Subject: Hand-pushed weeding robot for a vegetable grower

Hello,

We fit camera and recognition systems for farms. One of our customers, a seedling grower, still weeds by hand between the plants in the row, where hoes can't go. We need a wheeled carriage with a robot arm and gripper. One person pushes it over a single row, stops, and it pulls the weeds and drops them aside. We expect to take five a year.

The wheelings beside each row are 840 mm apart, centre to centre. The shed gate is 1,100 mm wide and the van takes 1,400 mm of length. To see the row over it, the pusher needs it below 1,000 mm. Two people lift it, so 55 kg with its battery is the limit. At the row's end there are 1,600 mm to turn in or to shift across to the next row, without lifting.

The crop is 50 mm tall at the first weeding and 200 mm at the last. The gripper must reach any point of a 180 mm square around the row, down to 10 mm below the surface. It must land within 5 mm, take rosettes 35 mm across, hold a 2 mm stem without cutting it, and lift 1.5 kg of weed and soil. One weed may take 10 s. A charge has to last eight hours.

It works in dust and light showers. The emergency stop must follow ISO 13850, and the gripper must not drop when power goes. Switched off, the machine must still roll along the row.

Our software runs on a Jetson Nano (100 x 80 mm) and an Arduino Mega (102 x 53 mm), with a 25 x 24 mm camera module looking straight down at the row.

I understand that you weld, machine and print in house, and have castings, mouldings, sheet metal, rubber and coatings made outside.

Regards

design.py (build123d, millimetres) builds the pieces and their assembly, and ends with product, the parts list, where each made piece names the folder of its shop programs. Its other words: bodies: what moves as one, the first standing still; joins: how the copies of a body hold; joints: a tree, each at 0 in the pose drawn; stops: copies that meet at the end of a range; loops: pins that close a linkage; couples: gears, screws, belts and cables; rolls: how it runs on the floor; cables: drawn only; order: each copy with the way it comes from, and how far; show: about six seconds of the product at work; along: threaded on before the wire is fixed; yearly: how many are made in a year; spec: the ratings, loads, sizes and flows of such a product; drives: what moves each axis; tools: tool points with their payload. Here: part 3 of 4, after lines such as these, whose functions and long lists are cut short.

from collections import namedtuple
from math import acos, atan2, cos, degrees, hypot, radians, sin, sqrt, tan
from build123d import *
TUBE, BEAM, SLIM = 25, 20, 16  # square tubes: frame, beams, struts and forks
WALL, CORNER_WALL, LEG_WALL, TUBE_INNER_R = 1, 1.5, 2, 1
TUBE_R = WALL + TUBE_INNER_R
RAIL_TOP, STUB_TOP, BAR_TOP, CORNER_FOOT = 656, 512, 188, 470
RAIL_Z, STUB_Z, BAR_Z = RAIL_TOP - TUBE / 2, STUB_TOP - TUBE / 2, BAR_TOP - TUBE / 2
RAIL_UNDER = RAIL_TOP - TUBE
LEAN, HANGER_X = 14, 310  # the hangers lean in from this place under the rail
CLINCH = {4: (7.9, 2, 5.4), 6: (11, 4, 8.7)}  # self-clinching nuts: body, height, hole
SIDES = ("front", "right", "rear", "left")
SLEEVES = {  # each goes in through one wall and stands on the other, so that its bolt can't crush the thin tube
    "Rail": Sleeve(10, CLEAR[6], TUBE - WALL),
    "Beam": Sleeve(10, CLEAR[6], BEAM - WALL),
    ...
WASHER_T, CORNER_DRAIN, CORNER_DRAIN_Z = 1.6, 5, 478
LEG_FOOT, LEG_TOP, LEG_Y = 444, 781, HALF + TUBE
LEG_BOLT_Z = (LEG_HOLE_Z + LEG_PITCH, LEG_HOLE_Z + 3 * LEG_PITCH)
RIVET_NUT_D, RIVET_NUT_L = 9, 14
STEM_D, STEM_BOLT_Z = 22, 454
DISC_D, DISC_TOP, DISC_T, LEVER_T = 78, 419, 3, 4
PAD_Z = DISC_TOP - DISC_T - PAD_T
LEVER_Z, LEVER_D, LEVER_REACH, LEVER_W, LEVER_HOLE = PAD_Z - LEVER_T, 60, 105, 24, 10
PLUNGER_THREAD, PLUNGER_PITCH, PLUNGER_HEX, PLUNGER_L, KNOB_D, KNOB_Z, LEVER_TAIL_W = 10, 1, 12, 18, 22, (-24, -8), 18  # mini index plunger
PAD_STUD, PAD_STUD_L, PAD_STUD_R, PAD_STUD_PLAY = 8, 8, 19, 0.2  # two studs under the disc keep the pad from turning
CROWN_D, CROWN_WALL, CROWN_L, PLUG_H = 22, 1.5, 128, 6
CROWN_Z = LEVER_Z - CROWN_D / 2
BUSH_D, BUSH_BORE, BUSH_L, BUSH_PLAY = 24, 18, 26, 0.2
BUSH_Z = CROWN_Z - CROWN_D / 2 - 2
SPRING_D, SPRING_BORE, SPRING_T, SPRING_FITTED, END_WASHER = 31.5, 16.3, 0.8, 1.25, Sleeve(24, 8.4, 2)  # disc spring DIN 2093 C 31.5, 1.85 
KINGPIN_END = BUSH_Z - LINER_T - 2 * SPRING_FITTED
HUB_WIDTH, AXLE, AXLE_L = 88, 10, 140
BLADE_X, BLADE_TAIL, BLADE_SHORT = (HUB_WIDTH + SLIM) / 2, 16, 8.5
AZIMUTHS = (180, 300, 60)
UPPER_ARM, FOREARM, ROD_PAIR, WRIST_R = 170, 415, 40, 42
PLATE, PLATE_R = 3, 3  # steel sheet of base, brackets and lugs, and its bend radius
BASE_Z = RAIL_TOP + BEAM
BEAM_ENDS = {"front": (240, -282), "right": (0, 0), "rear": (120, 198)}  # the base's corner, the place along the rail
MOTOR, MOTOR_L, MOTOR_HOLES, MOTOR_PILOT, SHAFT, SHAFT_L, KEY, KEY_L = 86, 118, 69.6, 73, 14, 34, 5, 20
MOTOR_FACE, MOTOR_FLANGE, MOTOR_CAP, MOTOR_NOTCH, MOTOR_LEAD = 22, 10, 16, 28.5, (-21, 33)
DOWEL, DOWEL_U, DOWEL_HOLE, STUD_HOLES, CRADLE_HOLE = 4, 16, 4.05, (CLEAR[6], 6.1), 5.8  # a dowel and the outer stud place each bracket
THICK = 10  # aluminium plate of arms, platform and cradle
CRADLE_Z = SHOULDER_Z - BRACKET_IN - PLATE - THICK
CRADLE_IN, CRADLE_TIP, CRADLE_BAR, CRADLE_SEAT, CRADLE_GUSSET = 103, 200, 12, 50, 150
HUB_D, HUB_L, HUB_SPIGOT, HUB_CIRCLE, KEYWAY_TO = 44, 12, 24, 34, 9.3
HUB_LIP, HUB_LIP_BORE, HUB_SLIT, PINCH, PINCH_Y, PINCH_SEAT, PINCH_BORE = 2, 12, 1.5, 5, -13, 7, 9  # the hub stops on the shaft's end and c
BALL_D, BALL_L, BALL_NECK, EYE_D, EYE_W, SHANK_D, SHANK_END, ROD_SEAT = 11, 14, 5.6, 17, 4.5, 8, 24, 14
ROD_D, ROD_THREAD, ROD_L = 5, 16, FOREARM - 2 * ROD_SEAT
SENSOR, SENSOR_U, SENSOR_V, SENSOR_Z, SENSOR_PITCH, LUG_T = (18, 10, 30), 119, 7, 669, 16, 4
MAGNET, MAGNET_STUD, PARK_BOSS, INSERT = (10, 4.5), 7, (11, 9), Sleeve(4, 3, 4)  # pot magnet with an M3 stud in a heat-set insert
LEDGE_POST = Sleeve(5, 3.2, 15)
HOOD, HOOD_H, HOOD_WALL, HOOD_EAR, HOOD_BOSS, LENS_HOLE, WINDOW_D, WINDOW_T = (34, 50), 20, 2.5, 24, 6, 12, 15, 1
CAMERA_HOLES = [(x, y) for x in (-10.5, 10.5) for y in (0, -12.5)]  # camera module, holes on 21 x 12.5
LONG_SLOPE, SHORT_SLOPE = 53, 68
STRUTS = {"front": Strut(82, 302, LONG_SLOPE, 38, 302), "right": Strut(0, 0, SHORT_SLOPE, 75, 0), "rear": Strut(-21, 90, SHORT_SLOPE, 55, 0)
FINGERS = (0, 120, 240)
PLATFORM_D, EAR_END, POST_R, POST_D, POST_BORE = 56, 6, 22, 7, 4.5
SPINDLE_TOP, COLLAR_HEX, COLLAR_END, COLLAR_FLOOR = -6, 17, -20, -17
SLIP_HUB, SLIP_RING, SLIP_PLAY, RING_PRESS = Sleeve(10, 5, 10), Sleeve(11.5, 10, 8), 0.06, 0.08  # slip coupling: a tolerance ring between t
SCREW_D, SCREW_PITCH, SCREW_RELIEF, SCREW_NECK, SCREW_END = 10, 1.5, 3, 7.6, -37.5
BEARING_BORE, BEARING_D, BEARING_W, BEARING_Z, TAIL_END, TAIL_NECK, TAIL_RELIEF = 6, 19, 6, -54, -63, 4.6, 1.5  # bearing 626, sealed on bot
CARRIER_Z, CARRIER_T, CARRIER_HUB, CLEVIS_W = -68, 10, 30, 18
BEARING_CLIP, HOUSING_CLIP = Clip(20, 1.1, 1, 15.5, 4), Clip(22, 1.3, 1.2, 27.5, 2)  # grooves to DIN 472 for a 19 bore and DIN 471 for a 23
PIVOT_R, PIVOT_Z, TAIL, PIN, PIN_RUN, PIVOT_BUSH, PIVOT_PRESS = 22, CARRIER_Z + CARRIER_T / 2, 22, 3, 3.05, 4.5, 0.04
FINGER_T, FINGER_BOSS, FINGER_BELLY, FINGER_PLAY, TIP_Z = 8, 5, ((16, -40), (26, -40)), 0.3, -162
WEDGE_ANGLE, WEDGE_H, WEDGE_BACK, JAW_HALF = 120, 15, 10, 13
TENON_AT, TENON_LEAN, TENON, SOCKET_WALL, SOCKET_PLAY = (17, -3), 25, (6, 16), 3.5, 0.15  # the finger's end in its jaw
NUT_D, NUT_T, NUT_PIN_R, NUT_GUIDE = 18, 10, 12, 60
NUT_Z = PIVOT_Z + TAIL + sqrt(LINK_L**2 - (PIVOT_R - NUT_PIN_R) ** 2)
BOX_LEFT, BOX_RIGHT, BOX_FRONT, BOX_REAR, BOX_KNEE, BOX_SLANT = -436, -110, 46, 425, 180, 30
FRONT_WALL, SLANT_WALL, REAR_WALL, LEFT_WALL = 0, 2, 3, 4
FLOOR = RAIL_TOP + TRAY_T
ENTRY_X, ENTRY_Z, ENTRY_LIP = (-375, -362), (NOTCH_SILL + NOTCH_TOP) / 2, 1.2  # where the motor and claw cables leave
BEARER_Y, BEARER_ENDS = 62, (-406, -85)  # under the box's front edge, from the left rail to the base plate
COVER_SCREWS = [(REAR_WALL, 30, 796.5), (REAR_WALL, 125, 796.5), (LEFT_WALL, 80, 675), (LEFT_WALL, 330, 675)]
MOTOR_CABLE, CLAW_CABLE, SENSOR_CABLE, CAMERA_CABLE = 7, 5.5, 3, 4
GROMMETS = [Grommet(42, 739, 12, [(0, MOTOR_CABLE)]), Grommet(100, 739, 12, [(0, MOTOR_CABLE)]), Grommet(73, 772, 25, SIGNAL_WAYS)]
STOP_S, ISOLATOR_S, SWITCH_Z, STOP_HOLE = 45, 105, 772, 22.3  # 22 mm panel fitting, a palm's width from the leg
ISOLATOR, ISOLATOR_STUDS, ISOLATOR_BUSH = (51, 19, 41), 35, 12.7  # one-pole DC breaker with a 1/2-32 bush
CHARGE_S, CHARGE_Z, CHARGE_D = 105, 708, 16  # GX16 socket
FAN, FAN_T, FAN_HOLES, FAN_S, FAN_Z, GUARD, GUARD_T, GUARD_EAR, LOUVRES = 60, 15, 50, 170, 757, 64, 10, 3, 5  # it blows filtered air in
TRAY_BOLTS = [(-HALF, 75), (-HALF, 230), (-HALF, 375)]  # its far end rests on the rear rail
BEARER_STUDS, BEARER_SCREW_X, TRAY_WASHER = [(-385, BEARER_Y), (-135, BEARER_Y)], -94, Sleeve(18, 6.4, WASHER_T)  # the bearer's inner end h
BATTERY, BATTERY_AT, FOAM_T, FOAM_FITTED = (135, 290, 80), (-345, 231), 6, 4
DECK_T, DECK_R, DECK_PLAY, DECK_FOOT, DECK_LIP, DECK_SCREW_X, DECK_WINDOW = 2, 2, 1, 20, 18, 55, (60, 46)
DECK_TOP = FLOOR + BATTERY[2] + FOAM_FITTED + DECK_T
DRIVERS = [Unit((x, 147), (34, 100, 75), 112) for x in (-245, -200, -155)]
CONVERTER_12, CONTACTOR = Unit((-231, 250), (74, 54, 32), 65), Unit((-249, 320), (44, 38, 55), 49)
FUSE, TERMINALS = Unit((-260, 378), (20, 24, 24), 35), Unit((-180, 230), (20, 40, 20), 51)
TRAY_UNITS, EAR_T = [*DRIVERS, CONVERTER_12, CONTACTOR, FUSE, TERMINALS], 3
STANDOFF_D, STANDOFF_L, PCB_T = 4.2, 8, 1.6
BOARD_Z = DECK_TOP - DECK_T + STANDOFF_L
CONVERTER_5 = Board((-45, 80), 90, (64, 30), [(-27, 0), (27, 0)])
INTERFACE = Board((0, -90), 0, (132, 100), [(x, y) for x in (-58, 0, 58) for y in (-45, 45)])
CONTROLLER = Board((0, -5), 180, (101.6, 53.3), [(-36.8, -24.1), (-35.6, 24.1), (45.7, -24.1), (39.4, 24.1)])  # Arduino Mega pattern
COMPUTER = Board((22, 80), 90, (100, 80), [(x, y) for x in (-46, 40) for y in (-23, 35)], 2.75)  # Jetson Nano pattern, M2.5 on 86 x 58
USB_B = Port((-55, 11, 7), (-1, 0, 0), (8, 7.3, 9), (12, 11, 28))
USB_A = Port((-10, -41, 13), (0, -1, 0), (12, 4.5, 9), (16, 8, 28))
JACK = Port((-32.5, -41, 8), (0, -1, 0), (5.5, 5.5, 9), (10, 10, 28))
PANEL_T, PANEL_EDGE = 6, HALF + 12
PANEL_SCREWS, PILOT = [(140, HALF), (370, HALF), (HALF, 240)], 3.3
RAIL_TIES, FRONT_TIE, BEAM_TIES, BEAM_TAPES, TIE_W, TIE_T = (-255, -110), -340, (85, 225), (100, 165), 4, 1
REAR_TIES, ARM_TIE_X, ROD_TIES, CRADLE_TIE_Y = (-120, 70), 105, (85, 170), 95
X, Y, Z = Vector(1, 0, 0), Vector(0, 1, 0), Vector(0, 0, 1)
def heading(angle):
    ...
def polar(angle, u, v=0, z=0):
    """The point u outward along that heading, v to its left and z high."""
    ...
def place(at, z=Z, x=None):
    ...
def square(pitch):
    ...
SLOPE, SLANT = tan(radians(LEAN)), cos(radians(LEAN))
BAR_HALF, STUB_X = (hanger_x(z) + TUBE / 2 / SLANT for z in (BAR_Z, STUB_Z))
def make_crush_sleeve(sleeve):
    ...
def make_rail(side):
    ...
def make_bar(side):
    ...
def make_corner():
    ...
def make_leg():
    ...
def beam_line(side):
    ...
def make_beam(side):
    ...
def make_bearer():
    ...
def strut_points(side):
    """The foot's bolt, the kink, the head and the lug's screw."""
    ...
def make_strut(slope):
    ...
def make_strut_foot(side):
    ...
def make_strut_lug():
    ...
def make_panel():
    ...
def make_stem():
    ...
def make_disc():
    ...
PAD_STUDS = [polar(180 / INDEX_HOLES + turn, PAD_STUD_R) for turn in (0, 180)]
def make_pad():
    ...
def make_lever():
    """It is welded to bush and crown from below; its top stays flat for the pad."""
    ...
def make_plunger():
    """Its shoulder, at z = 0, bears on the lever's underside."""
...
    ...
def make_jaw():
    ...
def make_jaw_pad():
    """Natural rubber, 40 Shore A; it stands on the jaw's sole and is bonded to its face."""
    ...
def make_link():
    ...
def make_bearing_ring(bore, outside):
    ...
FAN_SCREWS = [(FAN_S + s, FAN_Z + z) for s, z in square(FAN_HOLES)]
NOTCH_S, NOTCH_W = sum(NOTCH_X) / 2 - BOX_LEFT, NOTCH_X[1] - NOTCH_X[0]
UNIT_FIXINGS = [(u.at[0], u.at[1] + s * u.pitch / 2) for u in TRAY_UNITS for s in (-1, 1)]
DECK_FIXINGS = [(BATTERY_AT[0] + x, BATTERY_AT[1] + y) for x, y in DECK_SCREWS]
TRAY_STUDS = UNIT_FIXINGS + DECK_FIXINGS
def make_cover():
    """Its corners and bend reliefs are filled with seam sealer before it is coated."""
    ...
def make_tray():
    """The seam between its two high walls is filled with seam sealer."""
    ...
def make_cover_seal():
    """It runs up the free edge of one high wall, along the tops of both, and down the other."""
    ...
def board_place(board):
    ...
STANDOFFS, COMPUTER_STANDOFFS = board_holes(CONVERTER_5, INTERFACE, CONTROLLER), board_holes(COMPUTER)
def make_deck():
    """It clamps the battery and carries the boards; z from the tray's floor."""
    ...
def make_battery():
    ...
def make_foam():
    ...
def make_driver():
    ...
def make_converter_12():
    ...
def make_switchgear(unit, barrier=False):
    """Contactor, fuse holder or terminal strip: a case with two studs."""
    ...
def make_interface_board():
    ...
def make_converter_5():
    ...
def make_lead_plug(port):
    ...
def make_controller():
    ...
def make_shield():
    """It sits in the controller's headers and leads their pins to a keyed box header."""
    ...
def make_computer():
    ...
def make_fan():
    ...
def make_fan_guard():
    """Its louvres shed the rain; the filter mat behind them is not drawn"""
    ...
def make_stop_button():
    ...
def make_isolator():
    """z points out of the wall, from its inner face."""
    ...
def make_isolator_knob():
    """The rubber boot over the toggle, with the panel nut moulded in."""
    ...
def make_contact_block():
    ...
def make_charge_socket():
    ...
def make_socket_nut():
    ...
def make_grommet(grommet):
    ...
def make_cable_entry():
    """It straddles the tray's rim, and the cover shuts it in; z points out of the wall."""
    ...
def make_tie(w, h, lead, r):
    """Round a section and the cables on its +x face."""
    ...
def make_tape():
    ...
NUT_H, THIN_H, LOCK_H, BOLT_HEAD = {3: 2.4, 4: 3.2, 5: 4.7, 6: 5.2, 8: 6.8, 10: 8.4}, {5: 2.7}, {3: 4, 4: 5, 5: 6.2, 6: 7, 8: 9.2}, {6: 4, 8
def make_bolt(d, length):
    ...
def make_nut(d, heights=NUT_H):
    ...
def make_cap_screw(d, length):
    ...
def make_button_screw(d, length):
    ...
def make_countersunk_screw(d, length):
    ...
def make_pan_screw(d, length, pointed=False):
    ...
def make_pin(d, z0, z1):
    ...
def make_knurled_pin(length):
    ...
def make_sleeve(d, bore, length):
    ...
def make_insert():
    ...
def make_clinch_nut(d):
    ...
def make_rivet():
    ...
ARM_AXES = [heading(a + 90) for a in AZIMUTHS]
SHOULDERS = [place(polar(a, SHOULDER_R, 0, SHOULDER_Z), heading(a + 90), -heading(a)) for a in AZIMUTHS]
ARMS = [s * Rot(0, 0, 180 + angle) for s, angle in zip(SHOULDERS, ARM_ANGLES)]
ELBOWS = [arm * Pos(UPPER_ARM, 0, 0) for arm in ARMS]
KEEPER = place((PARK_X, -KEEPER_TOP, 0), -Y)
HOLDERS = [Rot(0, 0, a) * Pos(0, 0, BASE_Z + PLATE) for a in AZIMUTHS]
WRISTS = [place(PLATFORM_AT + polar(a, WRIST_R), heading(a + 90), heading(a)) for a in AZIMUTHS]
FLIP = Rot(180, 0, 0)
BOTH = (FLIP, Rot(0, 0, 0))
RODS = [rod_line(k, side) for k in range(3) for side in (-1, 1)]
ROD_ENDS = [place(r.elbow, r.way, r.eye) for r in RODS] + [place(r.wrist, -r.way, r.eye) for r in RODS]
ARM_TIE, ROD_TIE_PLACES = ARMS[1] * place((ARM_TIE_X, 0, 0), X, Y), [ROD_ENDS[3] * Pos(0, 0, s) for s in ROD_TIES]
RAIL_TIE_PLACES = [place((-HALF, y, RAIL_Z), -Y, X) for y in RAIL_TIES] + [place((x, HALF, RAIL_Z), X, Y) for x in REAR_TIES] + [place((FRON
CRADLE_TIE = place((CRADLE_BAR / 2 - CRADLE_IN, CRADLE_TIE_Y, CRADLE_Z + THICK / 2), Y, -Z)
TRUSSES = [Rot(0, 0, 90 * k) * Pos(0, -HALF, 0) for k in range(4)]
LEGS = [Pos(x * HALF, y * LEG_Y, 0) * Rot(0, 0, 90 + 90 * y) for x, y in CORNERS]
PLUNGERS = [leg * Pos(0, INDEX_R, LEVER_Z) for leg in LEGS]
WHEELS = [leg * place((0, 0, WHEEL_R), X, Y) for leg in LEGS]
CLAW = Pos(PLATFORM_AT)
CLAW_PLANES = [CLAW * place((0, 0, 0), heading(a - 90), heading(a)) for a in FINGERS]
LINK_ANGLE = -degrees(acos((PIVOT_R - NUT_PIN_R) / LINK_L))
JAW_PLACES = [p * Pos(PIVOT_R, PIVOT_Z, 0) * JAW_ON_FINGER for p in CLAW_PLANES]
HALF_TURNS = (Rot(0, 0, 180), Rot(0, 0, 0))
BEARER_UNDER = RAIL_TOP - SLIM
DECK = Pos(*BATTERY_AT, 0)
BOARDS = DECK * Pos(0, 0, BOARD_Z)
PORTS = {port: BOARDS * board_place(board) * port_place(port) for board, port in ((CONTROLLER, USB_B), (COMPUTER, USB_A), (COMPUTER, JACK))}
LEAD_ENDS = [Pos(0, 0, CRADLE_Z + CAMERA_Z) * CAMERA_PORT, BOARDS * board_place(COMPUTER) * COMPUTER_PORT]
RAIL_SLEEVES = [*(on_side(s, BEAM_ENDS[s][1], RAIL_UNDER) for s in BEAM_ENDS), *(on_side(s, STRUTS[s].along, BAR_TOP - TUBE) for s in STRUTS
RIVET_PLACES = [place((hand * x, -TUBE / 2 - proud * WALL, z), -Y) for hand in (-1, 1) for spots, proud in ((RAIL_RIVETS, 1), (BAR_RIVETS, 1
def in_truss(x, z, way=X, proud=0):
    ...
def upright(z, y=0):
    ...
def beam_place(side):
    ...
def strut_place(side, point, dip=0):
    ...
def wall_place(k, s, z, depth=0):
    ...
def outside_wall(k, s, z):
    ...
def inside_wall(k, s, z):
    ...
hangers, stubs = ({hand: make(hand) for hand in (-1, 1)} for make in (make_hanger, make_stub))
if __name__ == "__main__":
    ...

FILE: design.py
    corner, leg, cap, rivet, rivet_nut = make_corner(), make_leg(), make_cap(), make_rivet(), make_sleeve(RIVET_NUT_D, 6, RIVET_NUT_L)
    stem, disc, pad, lever, crown, bush, blade, plug = make_stem(), make_disc(), make_pad(), make_lever(), make_crown(), make_bush(), make_blade(), make_plug()
    tyre, rim, wheel_hub, cones, axle = make_tyre(), make_rim(), make_wheel_hub(), make_hub_cones(), make_pin(AXLE, -AXLE_L, 0)
    plunger, index_pin, pad_stud = make_plunger(), make_index_pin(), make_pin(PAD_STUD, -PAD_STUD_L, 0)
    short_strut, lug, liner, disc_spring = make_strut(SHORT_SLOPE), make_strut_lug(), make_liner(), make_disc_spring()
    bracket, stator, motor_cap, rotor, key = make_bracket(), make_stator(), make_motor_cap(), make_rotor(), make_key()
    arm_hub, upper_arm, spacer, rod, ball, rod_end = make_arm_hub(), make_upper_arm(), make_spacer(), make_rod(), make_ball(), make_rod_end()
    holder, sensor, post, finger, link, driver = make_sensor_holder(), make_sensor(), make_post(), make_finger(), make_link(), make_driver()
    keeper, keeper_screw, magnet, insert = make_keeper(), make_countersunk_screw(3, 8), make_magnet(), make_insert()
    jaw, jaw_pad, lead_end = make_jaw(), make_jaw_pad(), make_lead_end()
    motor_grommet, rail_tie, beam_tie, tape = make_grommet(GROMMETS[0]), make_tie(TUBE, TUBE, MOTOR_CABLE, TUBE_R), make_tie(BEAM, BEAM, MOTOR_CABLE, TUBE_R), make_tape()
    rod_tie = make_tie(ROD_D, ROD_D, CLAW_CABLE, TUBE_R)
    sleeve = {name: make_crush_sleeve(size) for name, size in SLEEVES.items()}
    bolt = {size: make_bolt(*size) for size in [(6, 12), (6, 20), (6, 40), (6, 55), (8, 16), (8, 35)]}
    cap_screw = {size: make_cap_screw(*size) for size in [(3, 14), (4, 20), (4, 60), (4, 70), (5, 20), (6, 20)]}
    axle_nut, lock_nut, thin_nut = make_nut(AXLE), {d: make_nut(d, LOCK_H) for d in LOCK_H}, make_nut(5, THIN_H)
    tray_bolt, cover_screw, pan_6, pan_10 = make_button_screw(6, 40), make_button_screw(4, 8), make_pan_screw(3, 6), make_pan_screw(3, 10)
    bearer_stud, tray_washer = make_pin(6, 0, 30), make_sleeve(*TRAY_WASHER)
    tapping, camera_screw, jaw_screw = make_pan_screw(4.2, 13, True), make_pan_screw(2.2, 6.5, True), make_button_screw(3, 12)
    stud, cradle_stud, tray_stud, dowel = make_pin(6, 0, 25), make_pin(5, 0, 20), make_pin(4, 0, 12), make_pin(DOWEL, 0, 2 * PLATE)
    link_pin, pivot_pin, pivot_bush = make_knurled_pin(FINGER_T), make_knurled_pin(CLEVIS_W), make_sleeve(PIVOT_BUSH + PIVOT_PRESS, PIN_RUN, FINGER_T)
    standoff, computer_standoff, computer_screw = make_sleeve(STANDOFF_D, 3, STANDOFF_L), make_sleeve(STANDOFF_D, 2.5, STANDOFF_L), make_pan_screw(2.5, 6)
    clinch, washer, end_washer = {d: make_clinch_nut(d) for d in CLINCH}, make_sleeve(12, 6.4, WASHER_T), make_sleeve(*END_WASHER)

    assembly = Compound(children=[
        TRUSSES[0] * in_truss(0, RAIL_Z) * make_rail("front"),  # Front rail-1
        TRUSSES[1] * in_truss(0, RAIL_Z) * make_rail("right"),  # Right rail-1
        TRUSSES[2] * in_truss(0, RAIL_Z) * make_rail("rear"),  # Rear rail-1
        TRUSSES[3] * in_truss(0, RAIL_Z) * make_rail("left"),  # Left rail-1
        TRUSSES[0] * in_truss(0, BAR_Z) * make_bar("front"),  # Front bar-1
        TRUSSES[1] * in_truss(0, BAR_Z) * make_bar("right"),  # Right bar-1
        TRUSSES[2] * in_truss(0, BAR_Z) * make_bar("rear"),  # Rear bar-1
        TRUSSES[3] * in_truss(0, BAR_Z) * make_bar("left"),  # Left bar-1
        *[t * in_truss(-HANGER_X, RAIL_UNDER, Vector(-SLOPE, 0, 1), 1) * hangers[-1] for t in TRUSSES],  # Left hanger

        *[t * in_truss(HANGER_X, RAIL_UNDER, Vector(SLOPE, 0, 1), 1) * hangers[1] for t in TRUSSES],  # Right hanger
        *[t * in_truss(-STUB_X, STUB_Z, -X, 2) * stubs[-1] for t in TRUSSES],  # Left stub
        *[t * in_truss(STUB_X, STUB_Z, X, 2) * stubs[1] for t in TRUSSES],  # Right stub
        *[t * p * rivet for t in TRUSSES for p in RIVET_PLACES],  # Rivet
        *[g * upright(CORNER_FOOT, TUBE) * corner for g in LEGS],  # Corner tube
        *[g * place((0, TUBE / 2, z), Y) * rivet_nut for g in LEGS for z in LEG_BOLT_Z],  # Rivet nut
        *[g * upright(LEG_FOOT) * leg for g in LEGS],  # Leg
        *[g * Pos(0, 0, LEG_TOP) * cap for g in LEGS],  # Leg cap
        *[g * place((0, -TUBE / 2 - WASHER_T, z), -Y) * bolt[6, 40] for g in LEGS for z in LEG_BOLT_Z],  # Leg bolt
        *[g * place((0, -TUBE / 2, z), -Y) * washer for g in LEGS for z in LEG_BOLT_Z],  # Leg washer
        *[g * Pos(0, 0, DISC_TOP) * stem for g in LEGS],  # Stem
        *[g * place((0, -TUBE / 2 - WASHER_T, STEM_BOLT_Z), -Y) * bolt[6, 20] for g in LEGS],  # Stem bolt
        *[g * place((0, -TUBE / 2, STEM_BOLT_Z), -Y) * washer for g in LEGS],  # Stem washer
        *[g * Pos(0, 0, DISC_TOP - DISC_T) * disc for g in LEGS],  # Swivel disc
        *[g * Pos(p + Z * (DISC_TOP - DISC_T)) * pad_stud for g in LEGS for p in PAD_STUDS],  # Pad stud
        *[g * Pos(0, 0, PAD_Z) * pad for g in LEGS],  # Swivel pad
        *[g * Pos(0, 0, KINGPIN_END - END_WASHER.length) * FLIP * bolt[8, 16] for g in LEGS],  # Kingpin screw
        *[g * Pos(0, 0, KINGPIN_END) * FLIP * end_washer for g in LEGS],  # Kingpin washer
        *[g * Pos(0, 0, KINGPIN_END + SPRING_FITTED) * s * disc_spring for g in LEGS for s in BOTH],  # Disc spring
        *[g * Pos(0, 0, BUSH_Z + BUSH_L / 2) * s * Pos(0, 0, BUSH_L / 2) * FLIP * liner for g in LEGS for s in BOTH],  # Swivel bearing
        *[g * Pos(0, 0, LEVER_Z) * lever for g in LEGS],  # Steering lever
        *[p * plunger for p in PLUNGERS],  # Index plunger
        *[p * index_pin for p in PLUNGERS],  # Index pin
        *[g * s * Pos(0, 0, CROWN_Z) * crown for g in LEGS for s in HALF_TURNS],  # Crown
        *[g * Pos(0, 0, BUSH_Z) * bush for g in LEGS],  # Kingpin bush
        *[g * s * Pos(BLADE_X, 0, 0) * upright(CROWN_Z) * blade for g in LEGS for s in HALF_TURNS],  # Fork blade
        *[g * place((s * CROWN_L / 2, 0, CROWN_Z), X * s) * plug for g in LEGS for s in (-1, 1)],  # Crown plug
        *[w * s * Pos(0, 0, BLADE_X - SLIM / 2 + WALL) * sleeve["Axle"] for w in WHEELS for s in BOTH],  # Axle sleeve
        *[w * tyre for w in WHEELS],  # Tyre
        *[WHEELS[k] * rim for k in (0, 3)],  # Orange rim
        *[WHEELS[k] * rim for k in (1, 2)],  # Green rim
        *[w * wheel_hub for w in WHEELS],  # Spoked hub
        *[w * cones for w in WHEELS],  # Hub cones
        *[w * Pos(0, 0, AXLE_L / 2) * axle for w in WHEELS],  # Axle
        *[w * s * Pos(0, 0, BLADE_X + SLIM / 2) * axle_nut for w in WHEELS for s in BOTH],  # Axle nut
        beam_place("front") * make_beam("front"),  # Front beam-1
        beam_place("right") * make_beam("right"),  # Right beam-1
        beam_place("rear") * make_beam("rear"),  # Rear beam-1
        *[Pos(beam_line(s)[1] + Z * (BEAM / 2 + WASHER_T)) * bolt[6, 55] for s in BEAM_ENDS],  # Beam bolt
        *[Pos(beam_line(s)[1] + Z * BEAM / 2) * washer for s in BEAM_ENDS],  # Beam washer
        *[Pos(beam_line(s)[1] - Z * (BEAM / 2 + TUBE)) * FLIP * lock_nut[6] for s in BEAM_ENDS],  # Beam nut
        *[Pos(beam_line(s)[0] - Z * BEAM / 2) * FLIP * bolt[8, 35] for s in BEAM_ENDS],  # Base bolt
        *[Pos(beam_line(s)[0] + Z * (BEAM / 2 + PLATE)) * lock_nut[8] for s in BEAM_ENDS],  # Base nut
        *[Pos(beam_line(s)[1] - Z * (BEAM / 2 - WALL)) * sleeve["Beam"] for s in BEAM_ENDS],  # Beam sleeve
        *[Pos(beam_line(s)[0] - Z * (BEAM / 2 - WALL)) * sleeve["Base"] for s in BEAM_ENDS],  # Base sleeve
        *[Pos(p) * sleeve["Rail"] for p in RAIL_SLEEVES],  # Rail sleeve
        strut_place("front", 2, 1) * make_strut(LONG_SLOPE),  # Long strut-1
        strut_place("front", 1) * make_strut_foot("front"),  # Long strut foot-1
        *[strut_place(s, 2, 1) * short_strut for s in ("right", "rear")],  # Short strut
        strut_place("right", 1) * make_strut_foot("right"),  # Short strut foot-1
        strut_place("rear", 1) * make_strut_foot("rear"),  # Rear strut foot-1
        *[Pos(strut_points(s)[3]) * Rot(0, 0, STRUTS[s].lug) * lug for s in STRUTS],  # Strut lug
        *[Pos(strut_points(s)[3]) * FLIP * bolt[6, 12] for s in STRUTS],  # Lug screw
        *[Pos(strut_points(s)[0] + Z * (SLIM / 2 + WASHER_T)) * bolt[6, 55] for s in STRUTS],  # Foot bolt
        *[Pos(strut_points(s)[0] + Z * SLIM / 2) * washer for s in STRUTS],  # Foot washer
        *[Pos(strut_points(s)[0] - Z * (SLIM / 2 + TUBE)) * FLIP * lock_nut[6] for s in STRUTS],  # Foot nut
        *[Pos(strut_points(s)[0] - Z * (SLIM / 2 - WALL)) * sleeve["Foot"] for s in STRUTS],  # Foot sleeve
        Pos(0, 0, BASE_Z) * make_base(),  # Base plate-1
        Pos(0, 0, CRADLE_Z) * make_cradle(),  # Cradle-1
        *[Pos(p + Z * (CRADLE_Z + THICK + PLATE)) * FLIP * cradle_stud for p in CRADLE_SCREWS],  # Cradle stud
        *[Pos(p + Z * CRADLE_Z) * FLIP * lock_nut[5] for p in CRADLE_SCREWS],  # Cradle nut
        *[s * Pos(0, 0, BRACKET_V) * bracket for s in SHOULDERS],  # Motor bracket
        *[Pos(p + Z * (BASE_Z - PLATE)) * stud for p in STUDS],  # Bracket stud
        *[Pos(p + Z * (BASE_Z - PLATE)) * dowel for p in DOWELS],  # Bracket dowel
        *[Pos(p + Z * (BASE_Z + PLATE)) * lock_nut[6] for p in STUDS],  # Bracket nut
        *[s * Pos(0, 0, MOTOR_FACE) * stator for s in SHOULDERS],  # Stepper stator
        *[s * Pos(0, 0, MOTOR_FACE) * motor_cap for s in SHOULDERS],  # Stepper end cap
        *[s * Pos(x, y, MOTOR_FACE + MOTOR_FLANGE) * cap_screw[6, 20] for s in SHOULDERS for x, y in square(MOTOR_HOLES)],  # Stepper screw
        *[s * Pos(x, y, BRACKET_V) * FLIP * clinch[6] for s in SHOULDERS for x, y in square(MOTOR_HOLES)],  # Stepper nut
        *[a * Pos(0, 0, MOTOR_FACE) * rotor for a in ARMS],  # Stepper rotor
        *[a * Pos(0, 0, KEY_V) * key for a in ARMS],  # Shaft key
        *[a * Pos(0, 0, THICK / 2) * arm_hub for a in ARMS],  # Arm hub
        *[a * place((PINCH_SEAT, PINCH_Y, (THICK + HUB_L) / 2), X) * cap_screw[5, 20] for a in ARMS],  # Pinch screw
        *[a * Pos(0, 0, -THICK / 2) * upper_arm for a in ARMS],  # Upper arm
        *[a * Pos(x, y, -THICK / 2) * FLIP * cap_screw[4, 20] for a in ARMS for x, y in HUB_BOLTS],  # Arm screw
        *[a * KEEPER * keeper for a in ARMS],  # Park keeper
        *[a * KEEPER * keeper_screw for a in ARMS],  # Keeper screw
        *[j * s * Pos(0, 0, THICK / 2) * spacer for j in ELBOWS + WRISTS for s in BOTH],  # Ball spacer
        *[j * s * Pos(0, 0, ROD_PAIR / 2) * ball for j in ELBOWS for s in BOTH],  # Rod end ball
        *[j * s * Pos(0, 0, ROD_PAIR / 2) * ball for j in WRISTS for s in BOTH],  # Left-hand rod end ball
        *[j * Pos(0, 0, (ROD_PAIR + BALL_L) / 2) * cap_screw[4, 60] for j in ELBOWS + WRISTS],  # Joint screw
        *[j * FLIP * Pos(0, 0, (ROD_PAIR + BALL_L) / 2) * lock_nut[4] for j in ELBOWS + WRISTS],  # Joint nut
        *[e * rod_end for e in ROD_ENDS[:6]],  # Rod end
        *[e * rod_end for e in ROD_ENDS[6:]],  # Left-hand rod end
        *[e * Pos(0, 0, SHANK_END) * thin_nut for e in ROD_ENDS[:6]],  # Jam nut
        *[e * Pos(0, 0, SHANK_END) * thin_nut for e in ROD_ENDS[6:]],  # Left-hand jam nut
        *[e * Pos(0, 0, ROD_SEAT) * rod for e in ROD_ENDS[:6]],  # Forearm rod
        *[h * holder for h in HOLDERS],  # Sensor holder
        *[h * PARK * Pos(0, 0, MAGNET[1]) * FLIP * insert for h in HOLDERS],  # Magnet insert
        *[h * PARK * magnet for h in HOLDERS],  # Park magnet
        *[Pos(p + Z * LEDGE_TOP) * pan_10 for p in LEDGE_SCREWS if p != POST_SCREW],  # Holder screw
        Pos(POST_SCREW + Z * LEDGE_TOP) * make_sleeve(*LEDGE_POST),  # Holder post-1
        Pos(POST_SCREW + Z * (LEDGE_TOP + LEDGE_POST.length)) * make_pan_screw(3, 25),  # Holder post screw-1
        *[Rot(0, 0, a) * Pos(SENSOR_U, SENSOR_V + SENSOR[1] / 2, SENSOR_Z) * sensor for a in AZIMUTHS],  # Home sensor
        *[Rot(0, 0, a) * place((SENSOR_U, LUG_V + LUG_T, SENSOR_Z + s * SENSOR_PITCH / 2), Y) * pan_10 for a in AZIMUTHS for s in (-1, 1)],  # Sensor screw
        Pos(0, 0, CRADLE_Z) * make_hood(),  # Camera hood-1
        Pos(0, 0, CRADLE_Z - HOOD_H) * make_window(),  # Camera window-1
        Pos(0, 0, CRADLE_Z) * make_camera_gland(),  # Camera grommet-1
        *[p * lead_end for p in LEAD_ENDS],  # Camera lead end
        Pos(0, 0, CRADLE_Z + CAMERA_Z) * make_camera(),  # Camera-1
        *[Pos(x, y, CRADLE_Z + CAMERA_Z + 1) * camera_screw for x, y in CAMERA_HOLES],  # Camera screw
        *[Pos(x, y, CRADLE_Z - 3) * FLIP * pan_10 for x, y in HOOD_SCREWS],  # Hood screw
        CLAW * make_platform(),  # Platform-1
        CLAW * make_claw_motor(),  # Claw motor-1
        CLAW * make_claw_shaft(),  # Claw motor shaft-1
        *[CLAW * Pos(p - Z * THICK / 2) * FLIP * cap_screw[3, 14] for p in GEAR_SCREWS],  # Claw motor screw
        CLAW * make_spindle(),  # Spindle-1
        CLAW * Pos(0, 0, COLLAR_FLOOR) * make_slip_hub(),  # Slip hub-1
        CLAW * Pos(0, 0, COLLAR_FLOOR + (SLIP_HUB.length - SLIP_RING.length) / 2) * make_sleeve(SLIP_RING.d + RING_PRESS, SLIP_RING.bore - RING_PRESS, SLIP_RING.length),  # Tolerance ring-1
        CLAW * Pos(0, 0, BEARING_Z) * make_bearing_ring(BEARING_BORE, 10.2),  # Spindle bearing inner ring-1
        CLAW * Pos(0, 0, BEARING_Z) * make_bearing_ring(10.3, BEARING_D),  # Spindle bearing outer ring-1
        CLAW * Pos(0, 0, BEARING_Z) * FLIP * lock_nut[6],  # Spindle lock nut-1
        CLAW * Pos(0, 0, NUT_Z) * make_claw_nut(),  # Claw nut-1
        CLAW * make_carrier(),  # Finger carrier-1
        CLAW * make_bearing_housing(),  # Bearing housing-1
        CLAW * Pos(0, 0, BEARING_Z) * make_circlip(BEARING_CLIP),  # Bearing circlip-1
        CLAW * Pos(0, 0, CARRIER_Z) * make_circlip(HOUSING_CLIP),  # Housing circlip-1
        *[CLAW * Pos(polar(a, POST_R, 0, CARRIER_Z + CARRIER_T)) * post for a in AZIMUTHS],  # Claw post
        *[CLAW * Pos(polar(a, POST_R, 0, CARRIER_Z)) * FLIP * cap_screw[4, 70] for a in AZIMUTHS],  # Post screw
        *[p * Pos(PIVOT_R, PIVOT_Z, 0) * finger for p in CLAW_PLANES],  # Finger
        *[p * Pos(NUT_PIN_R, NUT_Z, 0) * Rot(0, 0, LINK_ANGLE) * link for p in CLAW_PLANES],  # Finger link
        *[CLAW * Pos(0, 0, NUT_Z) * place(hole.at, hole.along) * link_pin for hole in NUT_HOLES[1:]],  # Link pin
        *[CLAW * place(hole.at, hole.along) * link_pin for hole in cross_holes(PIVOT_R, PIVOT_Z + TAIL, FINGER_T, PIN)],  # Tail pin
        *[CLAW * place(hole.at, hole.along) * pivot_pin for hole in cross_holes(PIVOT_R, PIVOT_Z, CLEVIS_W, PIN)],  # Pivot pin
        *[p * Pos(PIVOT_R, PIVOT_Z, -FINGER_T / 2) * pivot_bush for p in CLAW_PLANES],  # Pivot bush
        *[p * jaw for p in JAW_PLACES],  # Jaw
        *[p * place((0, -WEDGE_H / 2, 0), Y, X) * jaw_pad for p in JAW_PLACES],  # Jaw pad
        *[p * SOCKET * Pos(0, TENON[1] / 2, SOCKET_W / 2) * jaw_screw for p in JAW_PLACES],  # Jaw screw
        make_tray(),  # Tray-1
        *[Pos(x, y, FLOOR) * tray_bolt for x, y in TRAY_BOLTS],  # Tray bolt
        *[Pos(x, y, RAIL_UNDER) * FLIP * tray_washer for x, y in TRAY_BOLTS],  # Tray washer
        *[Pos(x, y, RAIL_UNDER - WASHER_T) * FLIP * lock_nut[6] for x, y in TRAY_BOLTS],  # Tray nut
        place((0, BEARER_Y, RAIL_TOP - SLIM / 2), -Y, X) * make_bearer(),  # Box bearer-1
        *[Pos(x, y, BEARER_UNDER + WALL) * sleeve["Foot"] for x, y in BEARER_STUDS],  # Foot sleeve
        *[Pos(x, y, FLOOR) * FLIP * bearer_stud for x, y in BEARER_STUDS],  # Bearer stud
        *[Pos(x, y, BEARER_UNDER) * FLIP * lock_nut[6] for x, y in BEARER_STUDS],  # Bearer nut
        Pos(BEARER_SCREW_X, BEARER_Y, BEARER_UNDER + WALL) * sleeve["Bearer"],  # Bearer sleeve-1
        Pos(BEARER_SCREW_X, BEARER_Y, BEARER_UNDER) * FLIP * make_sleeve(10, 5.3, 1),  # Bearer washer-1
        Pos(BEARER_SCREW_X, BEARER_Y, BEARER_UNDER - 1) * FLIP * make_cap_screw(5, 40),  # Bearer screw-1
        DECK * Pos(0, 0, FLOOR) * make_battery(),  # Battery-1
        DECK * Pos(0, 0, DECK_TOP - DECK_T - FOAM_T) * make_foam(),  # Battery pad-1
        DECK * Pos(0, 0, FLOOR) * make_deck(),  # Deck-1
        *[Pos(x, y, RAIL_TOP) * tray_stud for x, y in TRAY_STUDS],  # Tray stud
        *[Pos(x, y, FLOOR + DECK_T) * lock_nut[4] for x, y in DECK_FIXINGS],  # Deck nut
        *[Pos(*u.at, FLOOR) * driver for u in DRIVERS],  # Stepper driver
        Pos(*CONVERTER_12.at, FLOOR) * make_converter_12(),  # Converter 12 V-1
        Pos(*CONTACTOR.at, FLOOR) * make_switchgear(CONTACTOR),  # Contactor-1
        Pos(*FUSE.at, FLOOR) * make_switchgear(FUSE),  # Fuse holder-1
        Pos(*TERMINALS.at, FLOOR) * make_switchgear(TERMINALS, barrier=True),  # Terminal strip-1
        *[Pos(x, y, FLOOR + EAR_T) * lock_nut[4] for x, y in UNIT_FIXINGS],  # Unit nut
        *[DECK * Pos(x, y, DECK_TOP - DECK_T) * standoff for x, y in STANDOFFS],  # Standoff
        BOARDS * board_place(CONVERTER_5) * make_converter_5(),  # Converter 5 V-1
        BOARDS * board_place(INTERFACE) * make_interface_board(),  # Interface board-1
        BOARDS * board_place(CONTROLLER) * make_controller(),  # Controller-1
        BOARDS * board_place(CONTROLLER) * make_shield(),  # Controller shield-1
        BOARDS * board_place(COMPUTER) * make_computer(),  # Computer-1
        PORTS[USB_B] * make_lead_plug(USB_B),  # USB-B plug-1
        PORTS[USB_A] * make_lead_plug(USB_A),  # USB-A plug-1
        PORTS[JACK] * make_lead_plug(JACK),  # Supply plug-1
        *[DECK * Pos(x, y, BOARD_Z + PCB_T) * pan_6 for x, y in STANDOFFS],  # Board screw
        *[DECK * Pos(x, y, DECK_TOP - DECK_T) * computer_standoff for x, y in COMPUTER_STANDOFFS],  # Computer standoff
        *[DECK * Pos(x, y, BOARD_Z + PCB_T) * computer_screw for x, y in COMPUTER_STANDOFFS],  # Computer screw
        wall_place(FRONT_WALL, NOTCH_S, ENTRY_Z) * make_cable_entry(),  # Cable grommet-1
        make_cover_seal(),  # Cover seal-1
        make_cover(),  # Cover-1
        *[wall_place(*screw) * cover_screw for screw in COVER_SCREWS],  # Cover screw
        *[inside_wall(*screw) * clinch[4] for screw in COVER_SCREWS],  # Cover nut
        *[outside_wall(SLANT_WALL, g.s, g.z) * motor_grommet for g in GROMMETS[:2]],  # Motor grommet
        outside_wall(SLANT_WALL, GROMMETS[2].s, GROMMETS[2].z) * make_grommet(GROMMETS[2]),  # Signal grommet-1
        inside_wall(SLANT_WALL, FAN_S, FAN_Z) * make_fan(),  # Fan-1
        outside_wall(SLANT_WALL, FAN_S, FAN_Z) * make_fan_guard(),  # Fan guard-1
        *[outside_wall(SLANT_WALL, s, z) * Pos(0, 0, GUARD_EAR) * tapping for s, z in FAN_SCREWS],  # Fan screw
        outside_wall(REAR_WALL, STOP_S, SWITCH_Z) * make_stop_button(),  # Stop button-1
        inside_wall(REAR_WALL, STOP_S, SWITCH_Z) * make_contact_block(),  # Stop contacts-1
        outside_wall(REAR_WALL, ISOLATOR_S, SWITCH_Z) * make_isolator_knob(),  # Isolator knob-1
        inside_wall(REAR_WALL, ISOLATOR_S, SWITCH_Z) * FLIP * make_isolator(),  # Isolator switch-1
        outside_wall(REAR_WALL, CHARGE_S, CHARGE_Z) * make_charge_socket(),  # Charge socket-1
        inside_wall(REAR_WALL, CHARGE_S, CHARGE_Z) * make_socket_nut(),  # Socket nut-1
        Pos(0, 0, RAIL_TOP) * make_panel(),  # Corner panel-1
        *[Pos(x, y, RAIL_TOP + PANEL_T) * tapping for x, y in PANEL_SCREWS],  # Panel screw
        *[p * rail_tie for p in RAIL_TIE_PLACES],  # Rail tie
        *[beam_place("front") * place((s, 0, 0), X, -Y) * beam_tie for s in BEAM_TIES],  # Beam tie
        ARM_TIE * make_tie(arm_width(ARM_TIE_X - TIE_W / 2), THICK, CLAW_CABLE, 0.1),  # Arm tie-1
        *[p * rod_tie for p in ROD_TIE_PLACES],  # Rod tie
        CRADLE_TIE * make_tie(THICK, CRADLE_BAR, CAMERA_CABLE, 0.1),  # Cradle tie-1
        place((sum(ENTRY_X) / 2 - 1, BOX_FRONT - 8, ENTRY_Z), Y, X) * make_tie(ENTRY_X[1] - ENTRY_X[0] + CLAW_CABLE, MOTOR_CABLE, 0, 3),  # Bundle tie-1
        *[beam_place("right") * place((s, 0, 0), X, Y) * tape for s in BEAM_TAPES],  # Tape wrap
    ])


# ---------------------------------------------------------------- the product
STEEL, STEM_STEEL, SHEET_ALU, ALU, STAINLESS, NYLON, ACETAL = "mild steel S235", "structural steel S355", "aluminium 5052-H32", "aluminium 6061-T6", "stainless steel 303", "PA12", "acetal (POM)"
RUBBER = "rubber NR"
GALVANISED, DARK, BLACK = "#aab5b8 paint", "#3b3b3d paint", "black plastic"  # zinc-rich paint on the frame
WHEEL_UNIT = "spoked wheel 14 inch with tyre 40-279 and ball-bearing hub"
STEPPER = "stepper motor NEMA 34, 86 x 118, 48 V 6 A, 8.5 N m"
GEAR_MOTOR = "geared DC servo motor 12 V 200 rpm 3.1 N m with encoder and driver"
ROD_END, LEFT_ROD_END = (f"rod end bearing M5 female, {hand}-hand thread, high-misalignment ball with 4 mm bore" for hand in ("right", "left"))
PLUNGER = "mini index plunger M10 x 1, pin 7, stroke 7, spring loaded, with rest position"
ISOLATOR_UNIT = "DC circuit breaker switch 80 V 25 A, 1 pole, with sealing boot"
PLACES = ("front left", "front right", "rear right", "rear left")


def one(name, *numbers):
    return [f"{name}-{k}" for k in numbers]


def run(name, count, group=0):
    """The copies of that piece in one of several like groups."""
    return one(name, *range(group * count + 1, (group + 1) * count + 1))


def made(name, material, finish, **more):
    return {name: {"folder": name.lower().replace(" ", "_"), "material": material, "finish": finish, **more}}


def bought(what, *names, **more):
    return {name: {"bought": what, **more} for name in names}


def thread(male, d, pitch, start, end):
    return {"male": male, "d": d, "pitch": pitch, "from": list(start), "to": list(end)}


def put(copies, way=None, travel=60):
    step = {"put": [copies] if isinstance(copies, str) else copies}
    return step if way is None else {**step, "from": list(way), "travel": travel}


def slip_in(copy, way, travel, side):
    """Brought in from that side, then straight to its place."""
    return {"put": [copy], "path": [list(way * travel), list(side * 400)]}


def group(name, *steps):
    return {"group": name, "steps": list(steps)}


def axis_of(location, way=Z):
    return (location * Pos(way)).position - location.position


def cable(d, finish, *points):
    """Straight from point to point, with bends of three and a half diameters."""
    points = [Vector(p) for p in points]
    ways = [(b - a).normalized() for a, b in zip(points, points[1:])]
    through = [(points[0], ways[0])]
    for corner, before, after in zip(points[1:], ways, ways[1:]):
        back = max(3.5 * d, 6) * tan(radians(before.get_angle(after) / 2))
        through += [(corner - before * back, before), (corner + after * back, after)]
    through.append((points[-1], ways[-1]))
    return {"d": d, "finish": finish, "through": [["frame", list(p), list(way)] for p, way in through]}


def truss_steps(k):
    side, n, out = SIDES[k].capitalize(), k + 1, heading(90 * k - 90)
    return group(f"{SIDES[k]} truss", put(f"{side} rail-1"), put([f"Left hanger-{n}", f"Right hanger-{n}"], out), put(f"{side} bar-1", -out),
                 put([f"Left stub-{n}", f"Right stub-{n}"], out), put(run("Rivet", 12, k), out, 20))


def rim_of(k):
    return ("Orange rim-1", "Green rim-1", "Green rim-2", "Orange rim-2")[k]

def leg_steps(k):
    n, out, across = k + 1, axis_of(LEGS[k], -Y), axis_of(LEGS[k], X)
    return [
        group(f"fork {n}", put(f"Kingpin bush-{n}"), put(f"Crown-{2 * k + 1}", -across), put(f"Crown-{2 * k + 2}", across), put(f"Steering lever-{n}", Z), put(run("Fork blade", 2, k), -Z)),
        group(f"stem {n}", put(f"Swivel disc-{n}"), put(f"Stem-{n}", Z), put(run("Pad stud", 2, k), -Z)),
        group(f"wheel {n}", put([f"Spoked hub-{n}", f"Hub cones-{n}", rim_of(k), f"Tyre-{n}"])),
        group(f"leg {n}", put(f"@fork {n}"), *(put([f"Crown plug-{2 * k + i}", f"Axle sleeve-{2 * k + i}"], across * way) for i, way in ((1, -1), (2, 1))),
              put(f"Swivel bearing-{2 * k + 1}", -Z, 20), put(f"Swivel bearing-{2 * k + 2}", Z, 20), put(f"Swivel pad-{n}", Z), put(f"@stem {n}", Z),
              *(put(copy, -Z, 260) for copy in (f"Disc spring-{2 * k + 2}", f"Disc spring-{2 * k + 1}", f"Kingpin washer-{n}", f"Kingpin screw-{n}")),
              put([f"Index plunger-{n}", f"Index pin-{n}"], -Z, 260), put(f"@wheel {n}", -Z, 220), put(f"Axle-{n}", across, 160), put(f"Axle nut-{2 * k + 1}", -across), put(f"Axle nut-{2 * k + 2}", across),
              put(f"Leg-{n}", Z, 80), put(f"Stem washer-{n}", out), put(f"Stem bolt-{n}", out), put(f"Leg cap-{n}", Z)),
        put(run("Rivet nut", 2, k), out, 30), put(f"@leg {n}", out, 300), put(run("Leg washer", 2, k), out), put(run("Leg bolt", 2, k), out),
    ]


def shoulder_steps(k):
    n, v, radial = k + 1, ARM_AXES[k], axis_of(ARMS[k], Y)
    return group(f"shoulder {n}", put(f"Motor bracket-{n}"), put(run("Bracket stud", 2, k), -Z, 30), put(f"Bracket dowel-{n}", Z, 20), put(run("Cradle stud", 2, k), Z, 30), put(run("Stepper nut", 4, k), -v, 20),
                 put([f"Stepper stator-{n}", f"Stepper end cap-{n}", f"Stepper rotor-{n}"], v, 120), put(run("Stepper screw", 4, k), v, 130),
                 put(f"Shaft key-{n}", radial), put(f"Arm hub-{n}", -v), put(f"Pinch screw-{n}", axis_of(ARMS[k], X)), put(f"Upper arm-{n}", -v), put(run("Arm screw", 4, k), -v),
                 put(f"Park keeper-{n}", -radial), put(f"Keeper screw-{n}", -radial))


def holder_steps(k):
    n, way = k + 1, axis_of(HOLDERS[k] * PARK, -Z)
    return group(f"holder {n}", put(f"Sensor holder-{n}"), put(f"Magnet insert-{n}", way, 20), put(f"Park magnet-{n}", way, 20))


def rod_steps(i):
    """The rod is turned between its right-hand and left-hand ends until the balls fit a length gauge."""
    n, way = i + 1, RODS[i].way
    return group(f"forearm {n}", put(f"Forearm rod-{n}"), put(f"Jam nut-{n}", -way), put(f"Left-hand jam nut-{n}", way),
                 put([f"Rod end-{n}", f"Rod end ball-{n}"], -way), put([f"Left-hand rod end-{n}", f"Left-hand rod end ball-{n}"], way))


def strut_pieces(k):
    return [("Long strut-1", "Long strut foot-1"), ("Short strut-1", "Short strut foot-1"), ("Short strut-2", "Rear strut foot-1")][k] + (f"Strut lug-{k + 1}",)


def finger_steps(k):
    n, side = k + 1, heading(FINGERS[k] - 90)
    return group(f"finger {n}", put(f"Finger-{n}"), put(f"Pivot bush-{n}", side, 20), put(f"Jaw-{n}", axis_of(JAW_PLACES[k] * SOCKET, -Y), 25), put(f"Jaw screw-{n}", side, 20),
                 put(f"Jaw pad-{n}", axis_of(JAW_PLACES[k], -X), 20))


def pin_way(k):
    return heading(FINGERS[k] + 90) * -PIN_WAYS[k]


# Screws in tapped holes, clinch nuts and rivet nuts, and the axle nuts, are set with medium thread locker; the leg bolts, which are moved in use, are not.
pieces, ROD_END_THREAD = {}, [thread(False, 5, 0.8, (0, 0, SHANK_END), (0, 0, ROD_SEAT - 2))]
for name in [f"{s.capitalize()} {part}" for part in ("rail", "bar") for s in SIDES] + [f"{s.capitalize()} beam" for s in BEAM_ENDS] + [
        "Left hanger", "Right hanger", "Left stub", "Right stub", "Corner tube", "Leg", "Long strut", "Long strut foot", "Short strut", "Short strut foot", "Rear strut foot", "Strut lug"]:
    pieces |= made(name, STEEL, GALVANISED)
for name in SLEEVES:
    pieces |= made(f"{name} sleeve", STAINLESS, "stainless steel")
for name in ("Swivel disc", "Steering lever", "Crown", "Kingpin bush", "Fork blade", "Motor bracket", "Box bearer"):
    pieces |= made(name, STEEL, DARK)
for name in ("Upper arm", "Arm hub", "Platform", "Bearing housing"):
    pieces |= made(name, ALU, "aluminium")
for name in ("Jaw", "Camera hood"):
    pieces |= made(name, NYLON, BLACK)
for name in ("Finger link", "Claw post"):
    pieces |= made(name, "stainless steel 304", "stainless steel")
pieces |= {
    **made("Stem", STEM_STEEL, DARK),
    **made("Base plate", STEEL, "#c2bfbb paint"),
    **made("Cradle", ALU, "black paint"),
    **made("Finger", ALU, "black paint"),
    **made("Finger carrier", ALU, "black paint"),
    **made("Slip hub", STAINLESS, "stainless steel"),
    **made("Swivel pad", ACETAL, BLACK),
    **made("Forearm rod", "steel C45", "blackened steel"),
    **made("Sensor holder", NYLON, "light grey plastic"),
    **made("Spindle", STAINLESS, "stainless steel", threads=[thread(True, SCREW_D, SCREW_PITCH, (0, 0, COLLAR_END - SCREW_RELIEF), (0, 0, SCREW_END))]),
    **made("Claw nut", ACETAL, "white plastic", threads=[thread(False, SCREW_D, SCREW_PITCH, (0, 0, NUT_T / 2), (0, 0, -NUT_T / 2))]),
    **made("Ball spacer", STAINLESS, "stainless steel"),
    **made("Tray", SHEET_ALU, DARK),
    **made("Deck", SHEET_ALU, "aluminium"),
    **made("Cover", SHEET_ALU, "white paint"),
    **made("Jaw pad", RUBBER, "black rubber"),
    **made("Battery pad", "foam", "black foam"),
    **made("Corner panel", "plywood", "#cfc8c2 paint"),
    **made("Interface board", "FR4", "green plastic"),
    **bought("blind rivet ISO 15979 4x6", "Rivet", material="steel", finish="zinc steel", set=True),
    **bought("flush rivet nut M6", "Rivet nut", material="steel", finish="zinc steel", threads=[thread(False, 6, 1, (0, 0, 0), (0, 0, RIVET_NUT_L))]),  # drawn without rim and bulge
    **bought("disc spring DIN 2093 C 31.5 x 16.3 x 0.8, free height 1.85", "Disc spring", material="spring steel", finish="blackened steel", flexible=True),
    **bought(PLUNGER, "Index plunger", material="steel", finish="zinc steel", grams=12, threads=[thread(True, PLUNGER_THREAD, PLUNGER_PITCH, (0, 0, 0), (0, 0, LEVER_T))]),
    **bought(PLUNGER, "Index pin", material="stainless steel 303", finish=BLACK, grams=14),
    **bought("plain weld stud 8 x 8", "Pad stud", material=STEEL, finish=DARK),
    **bought("large washer ISO 7093 M6", "Tray washer", material="steel", finish="zinc steel"),
    **bought("large washer ISO 7093 M8", "Kingpin washer", material="steel", finish="zinc steel"),
    **bought("flanged plain bearing 16 x 18 x 12, dry running", "Swivel bearing", material="acetal (POM)", finish=BLACK),
    **bought("plain bearing 3 x 4.5 x 8, dry running", "Pivot bush", material="acetal (POM)", finish=BLACK),
    **bought("torque-limiting tolerance ring 10 x 11.5 x 8, slips at 0.6 N m", "Tolerance ring", material="stainless spring steel 301", finish="stainless steel", grams=0.5),  # drawn without its waves
    **bought("ferrule for 25 mm square tube", "Leg cap", material="rubber", finish="black rubber"),
    **bought("domed ribbed plug for 22 mm tube", "Crown plug", material="rubber", finish="black rubber"),
    **bought(WHEEL_UNIT, "Tyre", material="rubber", finish="#3a3f3e rubber", grams=400),
    **bought(WHEEL_UNIT, "Orange rim", material="aluminium", finish="#f4761c paint", grams=260),
    **bought(WHEEL_UNIT, "Green rim", material="aluminium", finish="#c3d23c paint", grams=260),
    **bought(WHEEL_UNIT, "Spoked hub", material="steel", finish="chrome", grams=170),
    **bought(WHEEL_UNIT, "Hub cones", material="steel", finish="zinc steel", grams=60),
    **bought(STEPPER, "Stepper stator", material="steel", finish="black paint", grams=2300),
    **bought(STEPPER, "Stepper end cap", material="aluminium", finish="aluminium", grams=250),
    **bought(STEPPER, "Stepper rotor", material="steel", finish="steel", grams=1050),
    **bought("parallel key DIN 6885 A 5x5x20", "Shaft key", material="steel", finish="steel"),
    **bought(ROD_END, "Rod end", material="steel", finish="zinc steel", grams=9, threads=ROD_END_THREAD),
    **bought(ROD_END, "Rod end ball", material="steel", finish="chrome", grams=4),
    **bought(LEFT_ROD_END, "Left-hand rod end", material="steel", finish="zinc steel", grams=9, threads=ROD_END_THREAD),
    **bought(LEFT_ROD_END, "Left-hand rod end ball", material="steel", finish="chrome", grams=4),
    **bought("ISO4035 M5 LH", "Left-hand jam nut"),
    **bought(GEAR_MOTOR, "Claw motor", material="aluminium", finish="#c9c9c2 paint", grams=320, threads=[thread(False, 3, 0.5, p + Z * THICK / 2, p + Z * (THICK / 2 + 6)) for p in GEAR_SCREWS]),
    **bought(GEAR_MOTOR, "Claw motor shaft", material="steel", finish="steel", grams=15),
    **bought("inductive proximity sensor, flat, factor 1 for all metals, 12 V NPN, 5 mm", "Home sensor", material="PBT", finish=BLACK, grams=20,
             threads=[thread(False, 3, 0.5, (0, SENSOR[1] / 2, s * SENSOR_PITCH / 2), (0, SENSOR[1] / 2 - 8, s * SENSOR_PITCH / 2)) for s in (-1, 1)]),
    **bought("neodymium pot magnet 10 x 4.5 with M3 x 7 stud, holds 25 N", "Park magnet", material="steel", finish="chrome", grams=3,
             threads=[thread(True, 3, 0.5, (0, 0, MAGNET[1]), (0, 0, MAGNET[1] + MAGNET_STUD))]),
    **bought("countersunk steel keeper 10 x 2 for a pot magnet", "Park keeper", material="steel", finish="zinc steel"),
    **bought("camera module 8 MP, 25 x 24, 3.3 V", "Camera", material="FR4", finish="green plastic", grams=3),
    **bought("round glass window 15 x 1", "Camera window", material="glass", finish="clear"),
    **bought("lithium-ion battery pack 48 V 30 Ah with BMS protection, thermistor and Bluetooth state-of-charge report", "Battery", material="plastic", finish="#1c5f8f plastic", grams=7000),
    **bought("stepper driver 20-80 V 7 A, step and direction", "Stepper driver", material="aluminium", finish="black paint", grams=280),
    **bought("DC-DC converter 48 V to 12 V 10 A", "Converter 12 V", material="aluminium", finish="aluminium", grams=250),
    **bought("DC-DC converter module 48 V to 5 V 5 A", "Converter 5 V", material="FR4", finish=BLACK, grams=45),
    **bought("DC contactor 60 V 50 A with mirror contact, coil 12 V 2 W", "Contactor", material="PBT", finish=BLACK, grams=140),
    **bought("fuse holder with fuse 58 V 20 A", "Fuse holder", material="PBT", finish=BLACK, grams=25),
    **bought("barrier terminal strip, 2 poles, 60 V 40 A", "Terminal strip", material="PBT", finish=BLACK, grams=30),
    **bought("controller board Arduino Mega 2560, 5 V", "Controller", material="FR4", finish="#14707c plastic", grams=37),
    **bought("breakout shield for Arduino Mega with 16-way box header", "Controller shield", material="FR4", finish="green plastic", grams=25),
    **bought("USB lead A to B, 0.15 m", "USB-A plug", "USB-B plug", material="PVC", finish="light grey plastic", grams=8),
    **bought("barrel plug 5.5 x 2.1 with lead, 5 A", "Supply plug", material="PVC", finish=BLACK, grams=6),
    **bought("computer Jetson Nano with heat sink and wireless card, 5 V 10 W", "Computer", material="FR4", finish="black paint", grams=140),
    **bought("fan 60 x 15, 12 V 1 W", "Fan", material="PBT", finish=BLACK, grams=35),  # frame and rotor are drawn as one
    **bought("louvred guard with filter mat for a 60 mm fan, IP54", "Fan guard", material="ABS", finish=BLACK, grams=20),
    **bought("self-adhesive closed-cell sealing strip, 3 wide", "Cover seal", material="foam", finish="black foam"),
    **bought("emergency stop button 22 mm, latching", "Stop button", material="PA6", finish="red plastic", grams=30, threads=[thread(True, 22, 1, (0, 0, -1), (0, 0, -14))]),
    **bought("stop switch contact block with ring nut, 2 NC, 10 A", "Stop contacts", material="PA6", finish=BLACK, grams=25, threads=[thread(False, 22, 1, (0, 0, 0), (0, 0, 15))]),
    **bought(ISOLATOR_UNIT, "Isolator knob", material="rubber", finish="black rubber", grams=10, threads=[thread(False, ISOLATOR_BUSH, 0.8, (0, 0, 0), (0, 0, 9))]),
    **bought(ISOLATOR_UNIT, "Isolator switch", material="PBT", finish=BLACK, grams=70, threads=[thread(True, ISOLATOR_BUSH, 0.8, (0, 0, 1), (0, 0, 11))]),
    **bought("charge socket GX16, 2 poles, 60 V 7 A, with dust cap", "Charge socket", material="brass", finish="chrome", grams=14, threads=[thread(True, CHARGE_D, 1, (0, 0, -1), (0, 0, -12))]),
    **bought("panel nut M16 x 1", "Socket nut", material="brass", finish="chrome", threads=[thread(False, CHARGE_D, 1, (0, 0, 0), (0, 0, 3))]),
    **bought("strain relief grommet 12 x 7", "Motor grommet", material="rubber", finish="black rubber"),
    **bought("split sealing grommet 25, 4 ways", "Signal grommet", material="rubber", finish="black rubber"),
    **bought("slit slot grommet 18 x 14 for a 4 mm cable", "Camera grommet", material="rubber", finish="black rubber"),
    **bought("camera lead 15-way, 1 m, round sheath with flat ends 16 wide", "Camera lead end", material="PVC", finish=BLACK, grams=2),
    **bought("split cable entry grommet with cord grip, 45 x 16, 2 ways", "Cable grommet", material="rubber", finish="#1c5f8f rubber"),
    **bought("cable tie 4 x 200", "Rail tie", "Beam tie", "Arm tie", "Rod tie", "Cradle tie", "Bundle tie", material="PA6", finish="white plastic", flexible=True),
    **bought("insulating tape, wound on", "Tape wrap", material="PVC", finish=BLACK, flexible=True),
    **bought("circlip for a 19 bore, JV 19 x 1, lugs outward", "Bearing circlip", material="stainless spring steel 301", finish="stainless steel", flexible=True),
    **bought("circlip DIN 471 23 x 1.2", "Housing circlip", material="stainless spring steel 301", finish="stainless steel", flexible=True),
    **bought("BEARING 626", "Spindle bearing inner ring", "Spindle bearing outer ring"),
    **bought("ROD M10x140", "Axle"),
    **bought("ISO4017 M6x12", "Lug screw"),
    **bought("ISO4017 M6x20", "Stem bolt"),
    **bought("ISO4017 M6x40", "Leg bolt"),
    **bought("ISO4017 M6x55", "Beam bolt", "Foot bolt"),
    **bought("ISO4017 M8x16", "Kingpin screw"),
    **bought("ISO4017 M8x35", "Base bolt"),
    **bought("ISO7089 M5", "Bearer washer"),
    **bought("ISO7089 M6", "Leg washer", "Stem washer", "Beam washer", "Foot washer"),
    **bought("ISO2338 4x6", "Bracket dowel"),
    **bought("ISO4032 M10", "Axle nut"),
    **bought("ISO4035 M5", "Jam nut"),
    **bought("ISO10511 M4", "Joint nut", "Deck nut", "Unit nut"),
    **bought("ISO7040 M5", "Cradle nut"),
    **bought("ISO7040 M6", "Bracket nut", "Beam nut", "Foot nut", "Tray nut", "Bearer nut", "Spindle lock nut"),
    **bought("ISO7040 M8", "Base nut"),
    **bought("ISO4762 M3x14", "Claw motor screw"),
    **bought("ISO4762 M4x20", "Arm screw"),
    **bought("ISO4762 M4x60", "Joint screw"),
    **bought("ISO4762 M4x70", "Post screw"),
    **bought("ISO4762 M5x20", "Pinch screw"),
    **bought("ISO4762 M5x40", "Bearer screw"),
    **bought("ISO4762 M6x20", "Stepper screw"),
    **bought("ISO10642 M3x8", "Keeper screw"),
    **bought("INSERT M3x4", "Magnet insert"),
    **bought("ISO7380 M3x12", "Jaw screw"),
    **bought("ISO7380 M4x8", "Cover screw"),
    **bought("ISO7380 M6x40", "Tray bolt"),
    **bought("ISO7045 M2.5x6", "Computer screw"),
    **bought("ISO7045 M3x6", "Board screw"),
    **bought("ISO7045 M3x10", "Holder screw", "Sensor screw", "Hood screw"),
    **bought("ISO7045 M3x25", "Holder post screw"),
    **bought("spacer 5 x 3.2 x 15", "Holder post", material="aluminium", finish="aluminium"),
    **bought("TAPPING 2.2x6.5", "Camera screw"),
    **bought("TAPPING 4.2x13", "Fan screw", "Panel screw"),
    **bought("hardened pin 3 x 8, knurled at one end", "Link pin", "Tail pin", material="hardened steel", finish="steel"),
    **bought("hardened pin 3 x 18, knurled at one end", "Pivot pin", material="hardened steel", finish="steel"),
    **bought("STUD M4x12", "Tray stud"),
    **bought("STUD M5x20", "Cradle stud"),
    **bought("STUD M6x25", "Bracket stud"),
    **bought("STUD M6x30", "Bearer stud"),
    **bought("CLINCH M4", "Cover nut"),
    **bought("CLINCH M6", "Stepper nut"),
    **bought("STANDOFF M2.5x8", "Computer standoff"),
    **bought("STANDOFF M3x8", "Standoff"),
}

# The legs are unbolted and set to one of four heights, 45 apart; here they count as part of the frame
bodies, joins, joints, loops, stops = {"frame": ["Front rail-1"]}, [], [], [], []
